**Kick-off: plug-in relay socket, 8-pin octal**

Panel builders want a socket that joins a plug-in octal relay to fixed wiring, so a failed relay can be changed without touching a wire. It is sold by the box, so cost matters a great deal. Plan for 200,000 a year.

**Relay.** Octal base to IEC 60067: eight 2.36 mm pins at 45° on a 17.45 mm circle, up to 11.5 mm long, and a keyed 8 mm post up to 15 mm long. It must enter one way only. Pulling it should take 10 to 60 N. The mounted socket must survive 80 N of push or pull anywhere within the pin circle. It must also accept our 0.9 mm hold-down wire.

**Wiring.** Eight screw terminals, each for one or two wires, 22 to 12 AWG, tightened to 0.8 N·m. Everything is worked from the front with one screwdriver, and nothing may drop out while a terminal is open for wiring.

**Electrical.** 15 A, 300 V AC, 50/60 Hz. Test at 2,200 V for one minute between circuits and to the rail. At most 2 W lost with four terminals at 15 A. Plastics holding live metal must meet UL 94 V-0.

**Mounting.** Top-hat rail to IEC 60715, 35 ±0.3 mm wide, 7.5 mm deep, with 1 mm lips. No rattle across the rail, and no sliding down a vertical one under the socket's own weight. Release must need no more than 15 N. Existing panels have two M4 or 6-32 screws 32.8 mm apart, and the socket must fit those too.

**Size.** No more than 60 × 45 × 28 mm, in any state of use, and 55 g. It lives in a closed cabinet, so it needs no sealing.

**Design reasoning**

### What the brief fixes

The main interfaces are given: the octal pattern, the rail and the panel screws. Heights below are measured from the panel face. The governing loads are:

- **Terminal:** 0.8 N·m on a 3.5 mm thread clamps with about 0.8/(0.2 × 0.0035) = 1,140 N.
- **Relay:** 80 N either way, up to 8.7 mm off centre.
- **Current:** 15 A through each path.

### Fitting eight terminals round a relay

A 12 AWG wire is 2.05 mm thick. One each side of a 3.5 mm screw needs 7.6 mm, so the pockets are 8 mm wide. With 1.6 mm barriers the pitch is 9.6 mm. Four pockets at each end make the socket 4 × 9.6 + 1.6 = 40 mm wide, and the relay boss stands between the rows.

| Choice | Taken | Alternative | Why it loses |
|---|---|---|---|
| Terminals | four at each end | eight along one end | 8 × 9.6 + 1.6 = 78 mm, against 60 at most |
| Clamp thread | separate steel nut, 3.6 mm of thread | thread tapped in the 0.8 mm contact strip | one turn of thread for 1,140 N |
| Contact leaves | 11.2 mm from heel to throat | 8 mm, for a lower socket | same opening more than doubles the 6 N per leaf, and the pull can pass 60 N |
| Rail catch | sliding latch with a coil spring | upright tongue moulded in the foot | 1 mm thick and 3.8 mm high, moved 1.5 mm: strain 1.5tδ/L² = 16 % |
| Closing the body | heat-staked pins | snap hooks | hooks need play to engage, which leaves a gap under the ribs between live strips |

### One strip from screw to pin

Each path is a single stamping, so there is no joint between terminal and receptacle. A flat pad lies under the clamp. A leg drops to a run in the cell, and the run ends in two upright leaves.

The leaves are drawn in to a 1.75 mm throat. A 2.36 mm pin opens each by about 0.3 mm. I estimate 6 N per leaf, to be tested. At the heel that gives 6 × 11.2/0.35 mm³ = 190 MPa, about half the yield of three-quarter-hard brass. Sixteen leaves at friction 0.17 to 0.45 give a pull of 16 to 43 N.

Brass C260 is springy enough at this stress when cool; how much force it loses at the contacts' working temperature has to be worked out before release. Phosphor bronze would be stronger, but it conducts about half as well and costs more. The narrowest section that carries the whole current is a neck of 2.6 × 0.8 mm = 2.1 mm², only 0.8 mm long.

Inner and outer terminals need different runs, each in two hands. That makes four shapes, two of each per socket.

### Clamping metal on metal

Head, plate, wire, pad and nut form one stack with no plastic in it, so creep of the plastic cannot slacken it. The pad stands 0.1 mm above the pocket floor. The nut is wider than the window round the pad, and two ledges 0.7 mm wide hold it down. A tube of the base holds it up.

The screw is bought with a square plate captive on its neck, so the plate rises with it. Raised over a 2.05 mm wire, the screw tip still stands 0.1 mm below the nut. Backed out four turns, the head stays below the barriers.

### Carrying the relay's push and pull

A 1.8 mm post of the base stands under each receptacle. Even 80 N on a single post gives about 33 MPa. A ring rib under the posts, 3 mm deep, stiffens the base inside the rail's trough. On a pull, the base holds the housing by eight 2 mm pins: 80/(8 × 3.1) = 3 MPa on average, and 13 MPa even if two pins took it all.

### Holding and releasing the rail

Two fixed hooks reach 1.5 mm behind one lip. The latch's ramped nose snaps 1.5 mm behind the other. A shoulder above the nose presses on the lip's edge, which stops rattle.

The spring has a rate of 80,000 × 0.4⁴/(8 × 3.0³ × 4.5) = 2.1 N/mm and a free length of 7.6 mm. On a 35.0 mm rail it is squeezed 2.3 mm and presses with 4.8 N. At friction 0.2 on both edges that resists 1.9 N of sliding, against 0.54 N for a 55 g socket. Release squeezes it 3.8 mm, at 8 N.

The narrowest and widest rails set the latch's reach and travel. If a 35.0 mm rail held the latch only 0.3 mm off its inner stop, a 34.7 mm rail would let it reach the stop, and the grip would fall to zero. It is therefore held 0.5 mm off. At 34.7 mm 0.2 mm of that is left, and the spring, squeezed 2.0 mm, presses with 4.2 N and resists 1.7 N of sliding. At 35.3 mm the nose comes clear 2.3 mm from the stop, so the travel is 2.5 mm.

### Materials and processes at 200,000 a year

| Piece | Material | Process | What it asks of the shape |
|---|---|---|---|
| Housing | PA6 V0 | injection moulding | draw along the pins, 0.5° draft (1° in the seats), two slides for the hold-down eyes |
| Base | PA6 V0 | injection moulding | cored feet, drafted posts, slides for hooks and guides |
| Rail latch | acetal | injection moulding | pockets open along the draw, no slides |
| Contact strips, 4 × 2 | brass C260, H03, nickel plated | progressive die | one thickness, 0.8 mm; inside bends 0.65 mm |
| Nuts, 8 | steel C10C, zinc plated | cold heading, tapping | plain collar and flange, no undercut |
| Latch spring | spring steel | coiling | 0.4 mm wire, clear of solid at full travel |
| Screws with plates, 8 + 8 | zinc-plated steel | bought, 6-32 × 7.9 mm | combination recess for either driver |

Acetal slides well on polyamide. It is not flame retardant, which is acceptable because the latch holds no live metal.

### Building it upside down

1. Lay the housing face down and drop in the eight strips, then the eight nuts.
2. Put the spring in the latch, where a small tooth keeps it compressed, and slide both into the base.
3. Press the base over the pins. A forked peg of the housing straddles the tooth and takes over the spring.
4. Stake the eight pins with the base held down.
5. Turn the socket over, drive in the screws with their plates, and test.

### Check against the brief

| Target | Verdict |
|---|---|
| 60 × 45 × 28 mm | met: 54 × 40 × 24.6 mm, 56.5 mm long with the latch pulled |
| 55 g | met by estimate, about 45 g; to be weighed |
| Octal plug, one way | met: 15.6 mm free for pins, 19.6 mm for the post, one keyway |
| Pull 10 to 60 N | 16 to 43 N by estimate; to be tested |
| 80 N push or pull | to be tested; the worst pull puts about 61 N on the latch nose and 70 N on the front ends of its guides |
| Two 12 AWG wires | met for solid wire: 2.25 mm beside the screw; stranded wire and single thin wires to be tested |
| 0.8 N·m | to be tested in the plastic seats |
| One screwdriver, nothing loose | all work is from the front and the plate is captive; a 0.6 × 3.5 mm flat blade has nothing to spare in the latch's 0.6 mm slot, which must be widened; it fits the screws' 1 mm slots, but whether it tightens them to 0.8 N·m is to be tested |
| 2 W | 1.4 W by estimate with aged contacts; to be tested |
| 15 A, 300 V AC | not shown yet: temperature rise at 15 A, and creepage and clearance for 300 V, between circuits and to the rail |
| 2,200 V | to be tested |
| V-0 | housing and base are of a V-0 grade, but its rating must be confirmed down to 0.6 mm, the wall at the tubes' rims |
| No rattle or sliding | met by estimate from 34.7 to 35.3 mm: on the narrowest rail the latch stays 0.2 mm off its stop and resists 1.7 N of sliding, against 0.54 N |
| Release at 15 N | 8 N plus friction at 35.0 mm; at 35.3 mm 8.6 N plus friction, and the nose needs 2.3 of the 2.5 mm of travel; to be tested |
| Panel screws | met: 4.4 mm slots, 32.8 mm apart |
| Hold-down wire | met: 1.1 mm slots |
| Low cost | not costed; tools, pieces and assembly need quotes at 200,000 a year |

Two further trade-offs are mine. Staking is permanent, so a socket with a damaged contact is replaced whole. The neck in each strip is as wide as its well allows, and at 15 A it carries 15/2.1 = 7 A/mm².

design.py (build123d, millimetres) builds the pieces and their assembly, and ends with product, the parts list, where each made piece names the folder of its shop programs. Its other words: bodies: what moves as one, the first standing still; joins: how the copies of a body hold; joints: a tree, each at 0 in the pose drawn; stops: copies that meet at the end of a range; couples: gears, screws, belts and cables; springs: their two ends; order: each copy with the way it comes from, and how far; show: about six seconds of the product at work; stands: false if it is held, hung or bolted down; mounted: what a wall, door or bench holds; set: formed after fitting; comes_out: pulls right out; yearly: how many are made in a year; spec: the ratings, loads, sizes and flows of such a product; tools: tool points with their payload.

FILE: design.py
"""8-pin octal relay socket for top-hat rail or panel. The keyway end is at -y, the rail latch at +y."""
from math import cos, radians, sin, tan

from build123d import *


# Housing
WIDTH, LENGTH, HEIGHT = 40, 50.8, 24.6
WALL, DRAFT, PLAY = 1.6, 0.5, 0.1
RAIL_Z, FLOOR_Z, DECK_Z, BLOCK_Z = 3.8, 11.8, 13.2, 19.8
RIM_Z = RAIL_Z + PLAY
BLOCK_Y, POCKET_Y, SCREW_Y = 12.2, 14, 17.9
PITCH, POCKET_W = 9.6, 8
RELIEF_X, RELIEF_Y = 19, 18.2
BOSS_D, SCALLOP_D, SCALLOP_R, BRIDGE_W, EDGE_R, ROOT_R = 25, 11, 2, 11, 0.3, 0.5
GROOVE_CIRCLE, GROOVE_L, GROOVE_W, GROOVE_DEPTH = 15.6, 3, 0.7, 0.4
MOUNT_X, MOUNT_W = 16.4, 4.4  # slots for two M4 or 6-32 panel screws
WAIST_X, WAIST_Y = 19, 3.8  # the sides step in for a hold-down wire
LUG_X, LUG_T, LUG_Y, LUG_R = 16, 1.8, 6, 0.8
EYE_Y, EYE_W, EYE_H = 7.8, 1.1, 4.8
NOTCH_W, NOTCH_DEPTH = 3.8, 1
INNER_X, INNER_Y = WIDTH / 2 - WALL, LENGTH / 2 - WALL

# Octal base, IEC 60067: pins of 2.36 and a keyed post of 8
PIN_CIRCLE, PIN_HOLE, PIN_LEAD, PIN_ANGLE = 17.45, 2.7, 0.2, 22.5
POST_HOLE, KEY_W, KEY_Y = 8.4, 2.6, 5.5
PIN_NEAR, PIN_FAR = (PIN_CIRCLE / 2 * f(radians(PIN_ANGLE)) for f in (sin, cos))

# Cells, ribs and peg under the housing
SKIN, ROOF, RIB, HUB_WALL, SKIRT, SLACK = 1.2, 2, 1, 0.9, 0.8, 0.2
BASE_Z, CEILING_Z, ROOF_Z = RAIL_Z + SKIN, DECK_Z - SKIN, HEIGHT - ROOF
PAD_PLAY, NUT_PLAY, SEAT_DRAFT = 0.35, 0.25, 1  # at the mouth; a seat closes to 0.06 a side on the strip and fits the nut snugly
PEG_W, PEG_T, PEG_Z, PEG_LEAD, PEG_SLOT = 14, 1, 1.2, 0.5, 1.8
PEG_Y = LENGTH / 2 - NOTCH_DEPTH - PEG_T

TEMPER, STRIP_T, BEND_R, CORNER_R = "H03", 0.8, 0.65, 0.3
PAD_W, PAD_L, PAD_HOLE, PAD_Z = 7, 6.8, 3.7, FLOOR_Z + PLAY
TONGUE_W, TONGUE_H = 2.8, 2.6
NECK_W, NECK_L, RUN_X, RUN_Y = 2.6, 0.8, 12.4, 10.4
OUTER_LEG_W, INNER_LEG_W, LEG_Y, LEG_DROP = 4.8, PITCH - 2 * PIN_NEAR + NECK_W, 13, 2.9
LEAF_LEAN, LEAF_FLARE, THROAT, LEAF_Z = 6.1, 13, 1.75, ROOF_Z - 2 * SLACK
LEAF_SIDE, LEAF_ROOT = 1.1, 2.2  # from the pin's axis toward the hub, and toward the run
LEAF_EDGE = ((LEAF_ROOT, 9.9), (1.4, 11.8), (LEAF_SIDE, LEAF_Z))
RUN_Z = PAD_Z - LEG_DROP - STRIP_T
LEG_FOOT_Y = LEG_Y - STRIP_T / 2 - BEND_R
TONGUE_Y = SCREW_Y + PAD_L / 2 + BEND_R + STRIP_T

# Terminal screws, sold with their clamp plates
THREAD_D, THREAD_PITCH, SCREW_L = 3.5, 0.794, 7.9
SHANK_D, SHANK_L, POINT = 2.9, 1.45, 0.25  # the plate is captive on this neck
HEAD_D, HEAD_H, HEAD_SIDE, HEAD_R = 6.6, 2.8, 1.8, 1
CROSS_L, CROSS_W, CROSS_FOOT, CROSS_CORE = 3.9, 0.8, 2.3, 1.5  # recess H2 to ISO 4757
WING_ANGLE, TIP_ANGLE, CORE_ANGLE = 26.5, 28, 6
SLOT_W, SLOT_DEPTH = 1, 1.2
SLOT_ANGLES = (20, 70, 100, 55, 65, 30, -35, -60)
PLATE_W, PLATE_T, PLATE_R, PLATE_HOLE = 7.3, 1, 0.8, 3.1
BEAD_H, BEAD_R, CROWN_D, DROOP = 0.35, 0.7, 7.6, 15
HEAD_Z = PAD_Z + BEAD_H + PLATE_T
OPEN_TURNS, OUT_TURNS = 4, 8  # room for two 12 AWG wires; off the nut

# Nuts: wider than the pads, so that the pockets' floors hold the terminals down
NUT_W, NUT_L, NUT_T, NUT_R, FLANGE_T, COLLAR_D = 8.5, 6.9, 3.6, 0.3, 1.6, 5.6
NUT_Z, FLANGE_Z = PAD_Z - STRIP_T - NUT_T, PAD_Z - STRIP_T - FLANGE_T

# Base, for a top-hat rail 35 x 7.5 to IEC 60715
RAIL_W, RECESS, LIP_SLOT, HOOK_REACH, HOOK_LAND = 35, 35.4, 1.2, 1.5, 0.5
FOOT_Y, FOOT_STEP, HOOK_Z = RECESS / 2, 0.4, RAIL_Z - LIP_SLOT
STUD_Y, STUD_L, STUD_W, STUD_NOTCH = 7.1, 4.2, 3.6, 2
HOOK_X, HOOK_W = 13.5, 7
TUBE_D, TUBE_BORE, TIP_ROOM, POST_D = 7.25, 5.9, 0.6, 1.8
FRAME_H, GUIDE_Y, GUIDE_W, GUIDE_H = 3, 24.4, 1.4, 1.5

# Eight pins of the housing are heat-staked over the base, on both sides of each hook and guide
STAKE_D, STAKE_HOLE, STAKE_HEAD, STAKE_H, STAKE_ROOM = 2, 2.2, 3.4, 1.1, 3.7
RIB_STAKE, FOOT_STAKE = (9.2, 9.2, RAIL_Z), (13.9, 22.7, HOOK_Z)  # the rail's lip passes between head and hook

# Rail latch
LATCH_W, LATCH_PLAY = 20.4, 0.2
TAB = ((LATCH_W / 2, LENGTH / 2), (8.4, 27), (5.8, 27), (3, 28.6))
PRY_Y, PRY_W, PRY_L, PRY_D = 26, 7.4, 0.6, 3.2
TRAVEL, GRIP, LATCH_WALL = 2.5, 0.5, 0.8  # a 35.0 rail holds the latch GRIP off its stop, a 34.7 one still 0.2
NOSE_W, NOSE_Z, NOSE_LEAD, NOSE_LAND = 16, HOOK_Z + PLAY, 0.3, 0.2
CORING_X, CORING_Y, CORING_W, CORING_L, CRADLE_W, TOOTH_W = 5.1, 19.2, 4.6, 1.5, 2.8, 1.2
SPRING_D, SPRING_WIRE, SPRING_COILS, SPRING_FREE = 3.4, 0.4, 4.5, 7.6
SHOULDER_Y = RAIL_W - FOOT_Y - GRIP
SPRING_Y, SPRING_Z = SHOULDER_Y + LATCH_WALL, RAIL_Z / 2
SPRING_L = PEG_Y - SPRING_Y

TERMINALS = [(end * (k - 1.5) * PITCH, end * SCREW_Y) for end in (1, -1) for k in range(4)]
SIDES = (1, -1)
STAKES = [(s * x, end * y, z) for x, y, z in (RIB_STAKE, FOOT_STAKE) for s in SIDES for end in SIDES]


def level(z):
    return Plane.XY.offset(z)


def span(x0, x1, y0, y1):
    """A rectangle between two pairs of limits."""
    return Face.make_rect(abs(x1 - x0), abs(y1 - y0), Plane(((x0 + x1) / 2, (y0 + y1) / 2, 0)))


def drafted(sketch, z0, z1, angle=DRAFT):
    """The sketch extruded from z0 to z1, narrowing toward z1 by the mould's draft."""
    prisms = [Solid.extrude(Pos(Z=z0) * face, (0, 0, z1 - z0)) for face in sketch.faces()]
    neutral = Plane((0, 0, z0), z_dir=(0, 0, z1 - z0))
    return [p.draft(p.faces().filter_by(Plane.XY, reverse=True), neutral, angle) for p in prisms]


def corner_edges(body, inset=0):
    """The four upright corners of the outline."""
    return [e for e in body.edges() if abs(e.center().X) > INNER_X - inset and abs(e.center().Y) > INNER_Y - inset]


def plan(inset=0):
    """The housing's outline, with its waist and mounting slots."""
    with BuildSketch() as outline:
        Rectangle(WIDTH - 2 * inset, LENGTH - 2 * inset)
        add([span(s * (WAIST_X - inset), s * WIDTH, -BLOCK_Y - inset, inset - WAIST_Y) for s in SIDES], mode=Mode.SUBTRACT)
        with GridLocations(WIDTH, 0, 2, 1):
            SlotCenterToCenter(WIDTH - 2 * MOUNT_X, MOUNT_W + 2 * inset, mode=Mode.SUBTRACT)
    return outline.sketch


def boss_plan(inset=0):
    """The boss, scalloped for the heads of the panel screws."""
    with BuildSketch() as outline:
        Circle(BOSS_D / 2 - inset)
        with GridLocations(2 * MOUNT_X, 0, 2, 1):
            Circle(SCALLOP_D / 2 + inset, mode=Mode.SUBTRACT)
        fillet([v for v in outline.vertices() if abs(v.Y) > PLAY], SCALLOP_R - inset)
    return outline.sketch


def keyed_plan(grow=0):
    """The hole for the relay's post and key."""
    with BuildSketch() as outline:
        Circle(POST_HOLE / 2 + grow)
        Rectangle(KEY_W + 2 * grow, KEY_Y + grow, align=(Align.CENTER, Align.MAX))
    return outline.sketch


def housing_room():
    """The hollow under the housing: a ribbed cell for each strip and its nut"""
    with BuildPart() as room:
        add(drafted(plan(WALL), RIM_Z, CEILING_Z))
        add(drafted(boss_plan(SKIN), CEILING_Z, ROOF_Z))
        fillet(room.edges().group_by(Axis.Z)[-1] + corner_edges(room, WALL), EDGE_R)
        # Rebate for the base, which lengthens the way from live metal to the rail
        add(drafted(plan(SKIRT), RIM_Z, BASE_Z))
        # The bridges are cored out
        add(drafted(span(SKIN - BRIDGE_W / 2, BRIDGE_W / 2 - SKIN, WALL - POCKET_Y, POCKET_Y - WALL), CEILING_Z, BLOCK_Z - WALL))
        # The pockets' floors; barriers and back walls go on down to the base
        back = SCREW_Y - NUT_L / 2 - WALL
        with BuildSketch(mode=Mode.PRIVATE) as floors:
            add([span(-WIDTH / 2, WIDTH / 2, s * back, s * LENGTH / 2) for s in SIDES])
        add(drafted(floors.sketch, CEILING_Z, FLANGE_Z + PLAY), mode=Mode.SUBTRACT)
        with BuildSketch(mode=Mode.PRIVATE) as walls:
            add(span(-WIDTH / 2, WIDTH / 2, back, back + WALL))
            with Locations((0, back)), GridLocations(PITCH, 0, 3, 1):
                Rectangle(SKIN, LENGTH / 2 - back, align=(Align.CENTER, Align.MIN))
            mirror(about=Plane.XZ)
        add(drafted(walls.sketch, CEILING_Z, BASE_Z), mode=Mode.SUBTRACT)
        # A close window locates each strip; the nut's wider seat ends in two ledges beside it
        with BuildSketch(mode=Mode.PRIVATE) as windows:
            with Locations(TERMINALS):
                Rectangle(PAD_W + PAD_PLAY, PAD_L + PAD_PLAY)
            with Locations((0, SCREW_Y)):
                with GridLocations(3 * PITCH, 0, 2, 1):
                    Rectangle(OUTER_LEG_W + PAD_PLAY, SCREW_Y - BLOCK_Y, align=(Align.CENTER, Align.MAX))
                with GridLocations(PITCH, 0, 2, 1):
                    Rectangle(INNER_LEG_W + PAD_PLAY, SCREW_Y - BLOCK_Y, align=(Align.CENTER, Align.MAX))
                    Rectangle(TONGUE_W + PAD_PLAY, TONGUE_Y + SLACK - SCREW_Y, align=(Align.CENTER, Align.MIN))
            mirror(about=Plane.XZ)
        add(drafted(windows.sketch, BASE_Z, CEILING_Z, SEAT_DRAFT))
        with BuildSketch(mode=Mode.PRIVATE) as seats, Locations(TERMINALS):
            Rectangle(NUT_W + NUT_PLAY, NUT_L + NUT_PLAY)
        add(drafted(seats.sketch, BASE_Z, NUT_Z + NUT_T, SEAT_DRAFT))
        # Hub, and ribs between the contact wells
        with BuildSketch(mode=Mode.PRIVATE) as ribs:
            add(keyed_plan(HUB_WALL))
            Rectangle(2 * MOUNT_X, RIB)
            Rectangle(RIB, 2 * POCKET_Y)
            for s in SIDES:
                SlotCenterToCenter(2 * PITCH / sin(radians(45)), RIB, rotation=s * 45)
            with GridLocations(2 * PITCH, PITCH + POCKET_Y, 2, 2):
                Rectangle(RIB, POCKET_Y - PITCH)
        add(drafted(ribs.sketch, ROOF_Z, BASE_Z), mode=Mode.SUBTRACT)
        # Bosses of the staking pins, on the ribs and the end walls
        with BuildSketch(mode=Mode.PRIVATE) as bosses:
            with Locations([stake[:2] for stake in STAKES]):
                Circle(STAKE_D / 2)
            with GridLocations(2 * FOOT_STAKE[0], 2 * FOOT_STAKE[1] + STAKE_D, 2, 2):
                Rectangle(STAKE_D, STAKE_D)
        add(drafted(bosses.sketch, BASE_Z, CEILING_Z, -DRAFT), mode=Mode.SUBTRACT)
    return room.part


def housing_pockets():
    """Terminal pockets; the outer ones have a relief in the side wall."""
    with BuildSketch() as pockets:
        with Locations((0, POCKET_Y)), GridLocations(PITCH, 0, 4, 1):
            Rectangle(POCKET_W, LENGTH / 2 - BLOCK_Y, align=(Align.CENTER, Align.MIN))
        add([span(s * INNER_X, s * RELIEF_X, POCKET_Y, RELIEF_Y) for s in SIDES])
        mirror(about=Plane.XZ)
    return drafted(pockets.sketch, FLOOR_Z, BLOCK_Z, -DRAFT)


def lug_eye():
    """The eye for a hold-down wire, through the right lug."""
    with BuildPart() as eye:
        with BuildSketch(Plane.YZ.offset(LUG_X - LUG_T / 2)):
            with Locations((-EYE_Y, DECK_Z)):
                SlotOverall(2 * EYE_H, EYE_W, rotation=90)
        extrude(amount=WIDTH / 2)
        split(bisect_by=level(DECK_Z))
    return eye.part


def staking_pins(end_d):
    """The pins through the base; their ends have the same volume as moulded and as staked"""
    with BuildPart() as pins:
        with Locations(STAKES):
            Cylinder(end_d / 2, STAKE_H * (STAKE_HEAD / end_d)**2, align=(Align.CENTER, Align.CENTER, Align.MAX))
        fillet([end.edges().sort_by(Axis.Z)[0] for end in pins.solids()], EDGE_R)
        for x, y, z in STAKES:
            with Locations((x, y, z)):
                Cylinder(STAKE_D / 2, BASE_Z - z, align=(Align.CENTER, Align.CENTER, Align.MIN))
    return pins.part


def make_housing(pin_ends=STAKE_HEAD):
    room, pockets, eye, pins = housing_room(), housing_pockets(), lug_eye(), staking_pins(pin_ends)
    with BuildPart() as housing:
        add(drafted(boss_plan(), DECK_Z, HEIGHT))
        fillet(housing.edges().group_by(Axis.Z)[-1], EDGE_R)
        add(drafted(plan(), RIM_Z, DECK_Z))
        fillet(housing.faces().filter_by(Plane.XY).sort_by(Axis.Z)[1].inner_wires()[0].edges(), ROOT_R)
        # Terminal blocks, bridged to the boss
        with BuildSketch(mode=Mode.PRIVATE) as blocks:
            add([span(-WIDTH / 2, WIDTH / 2, s * BLOCK_Y, s * LENGTH / 2) for s in SIDES])
            Rectangle(BRIDGE_W, LENGTH)
        add(drafted(blocks.sketch, RIM_Z, BLOCK_Z))
        fillet(corner_edges(housing), EDGE_R)
        # Hold-down lugs
        with BuildPart() as lugs:
            add(drafted(span(LUG_X - LUG_T / 2, LUG_X + LUG_T / 2, -POCKET_Y, -LUG_Y), DECK_Z, BLOCK_Z))
            fillet(lugs.edges().group_by(Axis.Z)[-1].sort_by(Axis.Y)[-1], LUG_R)
            mirror(about=Plane.YZ)
        add([room, *pockets, eye, eye.mirror(Plane.YZ)], mode=Mode.SUBTRACT)
        # Octal face
        add(drafted(keyed_plan(), HEIGHT, BASE_Z), mode=Mode.SUBTRACT)
        with Locations(level(HEIGHT)), PolarLocations(PIN_CIRCLE / 2, 8, PIN_ANGLE):
            CounterSinkHole(PIN_HOLE / 2, PIN_HOLE / 2 + PIN_LEAD, ROOF, 60)
        with BuildSketch(level(HEIGHT)):
            with PolarLocations(GROOVE_CIRCLE / 2, 8):
                SlotOverall(GROOVE_L, GROOVE_W)
        extrude(amount=-GROOVE_DEPTH, mode=Mode.SUBTRACT)
        # Forked peg: seat of the latch spring and outer stop of the latch
        add(drafted(span(-PEG_W / 2, PEG_W / 2, PEG_Y, (LENGTH - SKIRT) / 2), RIM_Z, FLOOR_Z - WALL, -DRAFT))
        with BuildSketch(*[Plane.YZ.offset(x) for x in (-PEG_W / 2, PEG_SLOT / 2)]) as peg:
            add(span(PEG_Y, PEG_Y + PEG_T, PEG_Z, RIM_Z))
            chamfer(peg.vertices().sort_by_distance((0, 0, 0))[0], PEG_LEAD)
        extrude(amount=(PEG_W - PEG_SLOT) / 2)
        # Screwdriver notch above the latch
        with BuildSketch(level(RIM_Z)):
            add(span(-NOTCH_W / 2, NOTCH_W / 2, LENGTH / 2 - NOTCH_DEPTH, LENGTH / 2))
        extrude(amount=BASE_Z - RIM_Z, mode=Mode.SUBTRACT)
        add(pins)
    return housing.part


def make_base():
    edge_x, edge_y, channel = INNER_X - SKIN / 2, FOOT_STAKE[1] + STAKE_ROOM / 2, LATCH_W / 2 + LATCH_PLAY
    with BuildPart() as base:
        extrude(Pos(Z=RAIL_Z) * plan(SKIRT + PLAY), SKIN)
        fillet(corner_edges(base), EDGE_R)
        # Room for the peg
        with Locations((0, PEG_Y - LATCH_PLAY, RAIL_Z)):
            Box(PEG_W + 4 * LATCH_PLAY, 2 * PEG_T, SKIN, align=(Align.CENTER, Align.MIN, Align.MIN), mode=Mode.SUBTRACT)
        # Feet at both ends of the rail recess, and studs that stand in the rail's trough
        with BuildSketch(mode=Mode.PRIVATE) as feet:
            RectangleRounded(WIDTH - 2 * PLAY, LENGTH - 2 * PLAY, EDGE_R)
            Rectangle(WIDTH, RECESS, mode=Mode.SUBTRACT)
            add(span(-channel, channel, 0, LENGTH), mode=Mode.SUBTRACT)
            add([span(s * (WIDTH / 2 - FOOT_STEP), s * WIDTH, 0, LENGTH) for s in SIDES], mode=Mode.SUBTRACT)
            for x, y in ((WAIST_X, -STUD_Y), (WIDTH / 2, STUD_Y)):
                with Locations([(s * (x - STUD_W / 2), y) for s in SIDES]):
                    Rectangle(STUD_W, STUD_L)
        add(drafted(feet.sketch, RAIL_Z, 0))
        with Locations((0, -STUD_Y, 0)):
            Box(WIDTH, STUD_NOTCH, 2 * STUD_NOTCH, mode=Mode.SUBTRACT)
        # A rib in the rail's trough runs under the posts and carries the push of the pins
        with BuildSketch(mode=Mode.PRIVATE) as frame:
            Circle((PIN_CIRCLE + SKIN) / 2)
            Circle((PIN_CIRCLE - SKIN) / 2, mode=Mode.SUBTRACT)
        add(drafted(frame.sketch, RAIL_Z, RAIL_Z - FRAME_H))
        # The feet are cored from below, with room for the staking tips
        with BuildSketch(mode=Mode.PRIVATE) as coring:
            add(span(SKIN / 2, edge_x, -FOOT_Y - WALL, -edge_y))
            add(span(channel + WALL, edge_x, FOOT_Y + WALL, edge_y))
            fillet(coring.vertices(), SKIN / 2)
            mirror(about=Plane.YZ)
        add(drafted(coring.sketch, 0, HOOK_Z), mode=Mode.SUBTRACT)
        fillet(base.edges(Select.LAST).group_by(Axis.Z)[-1], PLAY)
        # Fixed rail hooks
        with BuildSketch(*[Plane.YZ.offset(s * HOOK_X) for s in SIDES]):
            tip = HOOK_REACH - FOOT_Y
            Polygon((-FOOT_Y - PLAY, 0), (tip, HOOK_Z - HOOK_LAND), (tip, HOOK_Z), (-FOOT_Y - PLAY, HOOK_Z), align=None)
        extrude(amount=HOOK_W / 2, both=True)
        # Guides of the latch; their outer ends are its inner stop
        with BuildSketch():
            add([span(s * (channel - GUIDE_W), s * (channel + PLAY), FOOT_Y + PLAY, GUIDE_Y) for s in SIDES])
        extrude(amount=GUIDE_H)
        # Posts under the strips, and tubes that hold the nuts against their ledges and shroud the screw tips
        with BuildSketch(mode=Mode.PRIVATE) as posts:
            with PolarLocations(PIN_CIRCLE / 2, 8, PIN_ANGLE):
                Circle(POST_D / 2)
        add(drafted(posts.sketch, BASE_Z, RUN_Z))
        with BuildSketch(mode=Mode.PRIVATE) as tubes, Locations(TERMINALS):
            Circle(TUBE_D / 2)
        add(drafted(tubes.sketch, BASE_Z, FLANGE_Z))
        top = base.faces().filter_by(Plane.XY).filter_by_position(Axis.Z, BASE_Z - PLAY, BASE_Z + PLAY)[0]
        fillet([root for wire in top.inner_wires() for root in wire.edges()], SLACK)
        with BuildSketch(mode=Mode.PRIVATE) as wells, Locations(TERMINALS):
            Circle(TUBE_BORE / 2)
        add(drafted(wells.sketch, FLANGE_Z, HEAD_Z - SCREW_L - TIP_ROOM), mode=Mode.SUBTRACT)
        # Holes for the staking pins
        with Locations([(x, y, BASE_Z) for x, y, z in STAKES]):
            Hole(STAKE_HOLE / 2, BASE_Z)
    return base.part


def make_rail_latch():
    half, top = LATCH_W / 2, RAIL_Z - PLAY
    with BuildPart() as latch:
        with BuildSketch(mode=Mode.PRIVATE) as outline:
            Polygon((0, FOOT_Y), (half, FOOT_Y), *TAB, (0, TAB[-1][1]), align=None)
            mirror(about=Plane.YZ)
        # Slot for a screwdriver
        with BuildSketch(mode=Mode.PRIVATE) as pry, Locations((0, PRY_Y)):
            Circle(PRY_D / 2)
            Rectangle(PRY_W, PRY_D, align=(Align.CENTER, Align.MAX), mode=Mode.SUBTRACT)
            Rectangle(PRY_W, PRY_L, align=(Align.CENTER, Align.MAX))
        add(drafted(outline.sketch - pry.sketch, top, PLAY))
        # The ramped nose catches behind the rail's lip, and the shoulder above it presses on the lip's edge
        with BuildSketch(Plane.YZ):
            tip, lead_z = SHOULDER_Y - HOOK_REACH, NOSE_Z - NOSE_LEAD
            Polygon((FOOT_Y + PLAY, PLAY), (FOOT_Y + PLAY, top), (SHOULDER_Y, top), (SHOULDER_Y, NOSE_Z), (tip + HOOK_REACH / 2, NOSE_Z),
                    (tip, lead_z), (tip, lead_z - NOSE_LAND), (SHOULDER_Y + GRIP + PLAY, PLAY), align=None)
        extrude(amount=NOSE_W / 2, both=True)
        # Rebates for the guides
        with BuildSketch():
            add([span(s * (half - GUIDE_W), s * LATCH_W, 0, GUIDE_Y) for s in SIDES])
        extrude(amount=GUIDE_H + PLAY, mode=Mode.SUBTRACT)
        # Pockets for spring and peg, and coring. A tooth keeps the spring compressed until the peg takes it over
        with BuildSketch(level(PLAY + LATCH_WALL)) as pockets:
            add(span(-SPRING_D / 2 - LATCH_PLAY, SPRING_D / 2 + LATCH_PLAY, SPRING_Y, PEG_Y))
            add(span(-PEG_W / 2 - 2 * LATCH_PLAY, PEG_W / 2 + 2 * LATCH_PLAY, PEG_Y - TRAVEL, PEG_Y + PEG_T + LATCH_PLAY))
            add(span(-TOOTH_W / 2, TOOTH_W / 2, PEG_Y + LATCH_PLAY, PRY_Y), mode=Mode.SUBTRACT)
            with Locations([(s * CORING_X, CORING_Y) for s in SIDES]):
                Rectangle(CORING_W, CORING_L)
            fillet(pockets.vertices(), LATCH_PLAY)
        extrude(amount=top, mode=Mode.SUBTRACT)
        fillet(latch.edges(Select.LAST).group_by(Axis.Z)[0], PLAY)
        # The spring lies on the edges of a slot in the floor
        extrude(span(-CRADLE_W / 2, CRADLE_W / 2, SPRING_Y, PEG_Y + LATCH_PLAY), top, mode=Mode.SUBTRACT)
    return latch.part


def leaf_line():
    """Corners of the middle line of one leaf, across the receptacle: heel, throat, tip."""
    lean, radius = radians(LEAF_LEAN), BEND_R + STRIP_T / 2
    heel = Vector(NECK_W / 2 + radius * tan(radians(90 + LEAF_LEAN) / 2), RUN_Z + STRIP_T / 2)
    throat_x = (THROAT + STRIP_T) / 2
    throat = Vector(throat_x, heel.Y + (heel.X - throat_x) / tan(lean))
    return heel, throat, Vector(throat_x + (LEAF_Z - throat.Y) * tan(radians(LEAF_FLARE)), LEAF_Z)


def run_outline(outer):
    """The flat run of a right-hand strip, from the foot of its leg round the receptacle and back."""
    neck, clear = NECK_W / 2, LEAF_ROOT + NECK_L
    if outer:
        x, y, near, far = PIN_FAR, PIN_NEAR, 1.5 * PITCH - OUTER_LEG_W / 2, 1.5 * PITCH + OUTER_LEG_W / 2
        return [(near, LEG_FOOT_Y), (near, RUN_Y), (x + clear, y + neck), (x - LEAF_SIDE, y + neck), (x - LEAF_SIDE, y - neck),
                (RUN_X, y - neck), (far, y - neck + far - RUN_X), (far, LEG_FOOT_Y)]
    x, y, far = PIN_NEAR, PIN_FAR, (PITCH + INNER_LEG_W) / 2
    return [(x - neck, LEG_FOOT_Y), (x - neck, y - LEAF_SIDE), (x + neck, y - LEAF_SIDE), (x + neck, y + clear), (far, y + clear), (far, LEG_FOOT_Y)]


def contact_strip(outer):
    """Pad, leg, run and two-leaf receptacle in one stamping, about the socket's axis."""
    run = run_outline(outer)
    pad_x, leg_w = (run[0][0] + run[-1][0]) / 2, run[-1][0] - run[0][0]
    pad_z, run_z = PAD_Z - STRIP_T / 2, RUN_Z + STRIP_T / 2
    side = Plane.YZ.offset(pad_x)
    across = Plane((PIN_FAR, PIN_NEAR), (0, 1, 0), (1, 0, 0)) if outer else Plane((PIN_NEAR, PIN_FAR), (-1, 0, 0), (0, 1, 0))
    leaf = [(p.X, p.Y) for p in leaf_line()]
    bent = [(side, [(LEG_FOOT_Y - PLAY, run_z), (LEG_Y, run_z), (LEG_Y, pad_z), (SCREW_Y, pad_z)], leg_w),
            (across.offset((LEAF_ROOT - LEAF_SIDE) / 2), [(-u, z) for u, z in leaf[::-1]] + leaf, LEAF_ROOT + LEAF_SIDE)]
    if not outer:
        tongue_y = TONGUE_Y - STRIP_T / 2
        bent.append((side, [(SCREW_Y, pad_z), (tongue_y, pad_z), (tongue_y, PAD_Z - TONGUE_H)], TONGUE_W))
    with BuildPart() as strip:
        with BuildSketch(level(RUN_Z)):
            Polygon(*run, align=None)
        with BuildSketch(level(PAD_Z - STRIP_T)), Locations((pad_x, SCREW_Y)):
            RectangleRounded(PAD_W, PAD_L, CORNER_R)
        extrude(amount=STRIP_T)
        for plane, corners, width in bent:
            with BuildSketch(plane):
                with BuildLine():
                    FilletPolyline(*corners, radius=BEND_R + STRIP_T / 2)
                trace(line_width=STRIP_T)
            extrude(amount=width / 2, both=True)
        # The leaves narrow toward their tips, which evens their stress and clears the boss's wall
        with BuildSketch(across.rotated((0, 0, -90))):
            Polygon(*LEAF_EDGE, (LEAF_SIDE, ROOF_Z), (LEAF_ROOT, ROOF_Z), align=None)
        extrude(amount=PIN_NEAR, both=True, mode=Mode.SUBTRACT)
        with Locations((pad_x, SCREW_Y, PAD_Z)):
            Hole(PAD_HOLE / 2, STRIP_T)
    return strip.part


def make_inner_contact_right():
    return contact_strip(outer=False)


def make_inner_contact_left():
    return mirror(contact_strip(outer=False), Plane.YZ)


def make_outer_contact_right():
    return contact_strip(outer=True)


def make_outer_contact_left():
    return mirror(contact_strip(outer=True), Plane.YZ)


def make_terminal_nut():
    with BuildPart() as nut:
        with BuildSketch():
            Circle(COLLAR_D / 2)
        extrude(amount=NUT_T)
        with BuildSketch(level(NUT_T)):
            RectangleRounded(NUT_W, NUT_L, NUT_R)
        extrude(amount=-FLANGE_T)
        Hole(THREAD_D / 2)
    return nut.part


def cross_recess():
    """Tapered wings round a tapered core, below z = 0."""
    wing = (CROSS_L - CROSS_FOOT) / 2 / tan(radians(WING_ANGLE))
    depth = wing + CROSS_FOOT / 2 * tan(radians(TIP_ANGLE))
    with BuildPart() as recess:
        with BuildSketch(level(-depth)):
            Rectangle(CROSS_CORE, CROSS_CORE, rotation=45)
        extrude(amount=depth, taper=-CORE_ANGLE)
        Box(CROSS_L, CROSS_W, 2 * depth)
        Box(CROSS_W, CROSS_L, 2 * depth)
        with BuildSketch(Plane.XZ):
            Polygon((0, -depth), (CROSS_FOOT / 2, -wing), (CROSS_L / 2, 0), (0, 0), align=None)
        revolve(axis=Axis.Z, mode=Mode.INTERSECT)
    return recess.part


def make_terminal_screw():
    recess = cross_recess()
    with BuildPart() as screw:
        with BuildSketch(Plane.XZ) as section:
            with BuildLine():
                ThreePointArc((HEAD_D / 2, HEAD_SIDE), (0, HEAD_H), (-HEAD_D / 2, HEAD_SIDE))
                Polyline((-HEAD_D / 2, HEAD_SIDE), (-HEAD_D / 2, 0), (HEAD_D / 2, 0), (HEAD_D / 2, HEAD_SIDE))
            make_face()
            fillet(section.vertices().group_by(Axis.Y)[-1], HEAD_R)
            fillet(section.vertices().group_by(Axis.Y)[0], EDGE_R)
            split(bisect_by=Plane.YZ)
            add(span(0, SHANK_D / 2, -SHANK_L, 0))
            add(span(0, THREAD_D / 2, -SCREW_L, -SHANK_L))
        revolve(axis=Axis.Z)
        chamfer(screw.edges().sort_by(Axis.Z)[0], POINT)
        # Combination drive
        with Locations((0, 0, HEAD_H)):
            add(recess, mode=Mode.SUBTRACT)
            Box(HEAD_D, SLOT_W, 2 * SLOT_DEPTH, mode=Mode.SUBTRACT)
    return screw.part


def plate_form(depth):
    """All that lies above the clamp plate's top (depth 0) or underside (depth = its thickness): a flat crown, drooping corners, crossed beads."""
    z, knee = BEAD_H + PLATE_T - depth, CROWN_D / 2 - depth * tan(radians(DROOP / 2))
    with BuildPart() as form:
        with BuildSketch(Plane.XZ):
            Polygon((0, z), (knee, z), (PLATE_W, z - (PLATE_W - knee) * tan(radians(DROOP))), (PLATE_W, PLATE_W), (0, PLATE_W), align=None)
        revolve(axis=Axis.Z)
        with Locations((0, 0, PLATE_T + BEAD_R)):
            for turn in ((90, 0, 90), (0, 90, 180)):
                Cylinder(BEAD_R + depth, 1.5 * PLATE_W, rotation=turn)
    return form.part


def make_clamp_plate():
    under, over = plate_form(PLATE_T), plate_form(0)
    with BuildPart() as plate:
        with BuildSketch():
            RectangleRounded(PLATE_W, PLATE_W, PLATE_R)
            Circle(PLATE_HOLE / 2, mode=Mode.SUBTRACT)
        extrude(amount=PLATE_W, both=True)
        add(under, mode=Mode.INTERSECT)
        add(over, mode=Mode.SUBTRACT)
    return plate.part


def make_latch_spring():
    with BuildPart() as spring:
        with BuildSketch():
            Circle(SPRING_D / 2)
            Circle(SPRING_D / 2 - SPRING_WIRE, mode=Mode.SUBTRACT)
        extrude(amount=SPRING_L)
    return spring.part


if __name__ == "__main__":
    ends = [Rot(Z=0), Rot(Z=180)]
    inner_right, inner_left = make_inner_contact_right(), make_inner_contact_left()
    outer_right, outer_left = make_outer_contact_right(), make_outer_contact_left()
    nut, plate, screw = make_terminal_nut(), make_clamp_plate(), make_terminal_screw()
    assembly = Compound(children=[
        Location() * make_housing(),  # Housing-1
        Location() * make_base(),  # Base-1
        Location() * make_rail_latch(),  # Rail latch-1
        Location((0, SPRING_Y, SPRING_Z), (-90, 0, 0)) * make_latch_spring(),  # Latch spring-1
        *[end * inner_right for end in ends],  # Inner contact right
        *[end * inner_left for end in ends],  # Inner contact left
        *[end * outer_right for end in ends],  # Outer contact right
        *[end * outer_left for end in ends],  # Outer contact left
        *[Location((x, y, NUT_Z)) * nut for x, y in TERMINALS],  # Terminal nut
        *[Location((x, y, PAD_Z)) * plate for x, y in TERMINALS],  # Clamp plate
        *[Location((x, y, HEAD_Z), (0, 0, a)) * screw for (x, y), a in zip(TERMINALS, SLOT_ANGLES)],  # Terminal screw
    ])

EIGHT = range(1, 9)
CONTACTS = ["Outer contact left", "Inner contact left", "Inner contact right", "Outer contact right"]
STRIPS = [f"{name}-{end}" for end in (1, 2) for name in CONTACTS]  # pins 6, 5, 4, 3 at the latch end, 2, 1, 8, 7 at the keyway
UP, DOWN = [0, 0, 1], [0, 0, -1]
SEMS = {"bought": "SEMS terminal screw 6-32 x 5/16 in, combination pan head, with captive square wire clamp", "material": "steel", "finish": "zinc steel"}
product = {
    "name": "8-pin octal relay socket",
    "yearly": 200000,
    "pieces": {
        "Housing": {"folder": "housing", "material": "PA6 V0", "finish": "#d3d4d6 plastic", "set": True},
        "Base": {"folder": "base", "material": "PA6 V0", "finish": "#d3d4d6 plastic"},
        "Rail latch": {"folder": "rail_latch", "material": "acetal (POM)", "finish": "#d22d22 plastic"},
        "Latch spring": {"folder": "latch_spring", "material": "spring steel", "finish": "steel"},
        **{name: {"folder": name.lower().replace(" ", "_"), "material": "brass C260", "temper": TEMPER, "finish": "nickel"} for name in CONTACTS},
        "Terminal nut": {"folder": "terminal_nut", "material": "cold-heading steel C10C", "finish": "zinc steel",
                         "threads": [{"male": False, "d": THREAD_D, "pitch": THREAD_PITCH, "from": [0, 0, 0], "to": [0, 0, NUT_T]}]},
        "Clamp plate": SEMS,
        "Terminal screw": SEMS | {"threads": [{"male": True, "d": THREAD_D, "pitch": THREAD_PITCH, "from": [0, 0, -SHANK_L], "to": [0, 0, -SCREW_L]}]},
    },
    "bodies": {"frame": ["Housing-1", "Base-1"], "latch": ["Rail latch-1"],
               **{f"screw {k}": [f"Terminal screw-{k}"] for k in EIGHT}, **{f"clamp {k}": [f"Clamp plate-{k}"] for k in EIGHT}},
    "joins": [["Housing-1", "Base-1", "stake"]],  # strips and nuts are shut in between them
    "joints": [
        {"name": "latch", "type": "slide", "on": "frame", "moves": "latch", "at": [0, PRY_Y, SPRING_Z], "axis": [0, 1, 0], "range": [0, TRAVEL]},
        *[{"name": f"screw {k}", "type": "screw", "on": "frame", "moves": f"screw {k}", "at": [x, y, HEAD_Z], "axis": UP,
           "pitch": THREAD_PITCH, "range": [0, 360 * OUT_TURNS], "comes_out": True} for k, (x, y) in zip(EIGHT, TERMINALS)],
        *[{"name": f"clamp {k}", "type": "slide", "on": "frame", "moves": f"clamp {k}", "at": [x, y, PAD_Z], "axis": UP,
           "range": [0, THREAD_PITCH * OUT_TURNS], "comes_out": True} for k, (x, y) in zip(EIGHT, TERMINALS)],
    ],
    # Each plate rides on its screw's neck, between head and thread, and comes out with it; given as a ratio
    "couples": [{"follows": f"clamp {k}", "drive": f"screw {k}", "ratio": THREAD_PITCH / 360, "between": [f"Clamp plate-{k}", f"Terminal screw-{k}"]} for k in EIGHT],
    "stops": [{"joint": "latch", "at": 0, "between": ["Rail latch-1", "Base-1"]},
              {"joint": "latch", "at": TRAVEL, "between": ["Rail latch-1", "Housing-1"]},
              *[{"joint": f"clamp {k}", "at": 0, "between": [f"Clamp plate-{k}", strip]} for k, strip in zip(EIGHT, STRIPS)]],
    "springs": [{"copy": "Latch spring-1", "from": ["frame", [0, PEG_Y, SPRING_Z]], "to": ["latch", [0, SPRING_Y, SPRING_Z]]}],
    "order": [
        {"put": ["Housing-1"]},
        {"put": STRIPS, "from": DOWN, "travel": HEIGHT},
        {"put": [f"Terminal nut-{k}" for k in EIGHT], "from": DOWN, "travel": DECK_Z},
        {"group": "foot", "steps": [
            {"put": ["Rail latch-1"]},
            {"put": ["Latch spring-1"], "from": UP, "travel": BASE_Z},
            {"put": ["Base-1"], "from": [0, -1, 0], "travel": LENGTH / 2}]},
        {"put": ["@foot"], "from": DOWN, "travel": DECK_Z},
        *[{"put": [f"Terminal screw-{k}", f"Clamp plate-{k}"], "from": UP, "travel": BLOCK_Z} for k in EIGHT],
    ],
    "show": [{"move": {f"screw {k}": 360 * OPEN_TURNS for k in EIGHT}, "seconds": 2},
             {"move": {f"screw {k}": 0 for k in EIGHT}, "seconds": 2},
             {"move": {"latch": TRAVEL}, "seconds": 1.2}, {"move": {"latch": 0}, "seconds": 0.8}],
    "stands": False, "mounted": ["Base-1"],  # in use it is clipped to a rail or screwed to a panel
    "spec": {"size": [LENGTH / 2 + TAB[-1][1], WIDTH, HEIGHT], "grams": 45, "volts": 300, "amps": 15, "hz": 60, "ka": 5, "watts_lost": 1.4,
             "mates": [["Housing-1", "relay socket 8", [0, 0, HEIGHT], UP], ["Base-1", "DIN foot", [0, 0, RAIL_Z], DOWN]],
             "loads": [{"joint": "latch", "newtons": 20}, {"joint": "screw 1", "newton_metres": 0.8},
                       {"on": "Housing-1", "newtons": 80, "way": DOWN, "at": [0, PIN_CIRCLE / 2, HEIGHT]},
                       {"on": "Housing-1", "newtons": 80, "way": UP, "at": [0, PIN_CIRCLE / 2, HEIGHT]}],
             "swap": {"pull": UP, "grip": "Housing-1", "release": "latch", "live": False, "tools": True}},
}
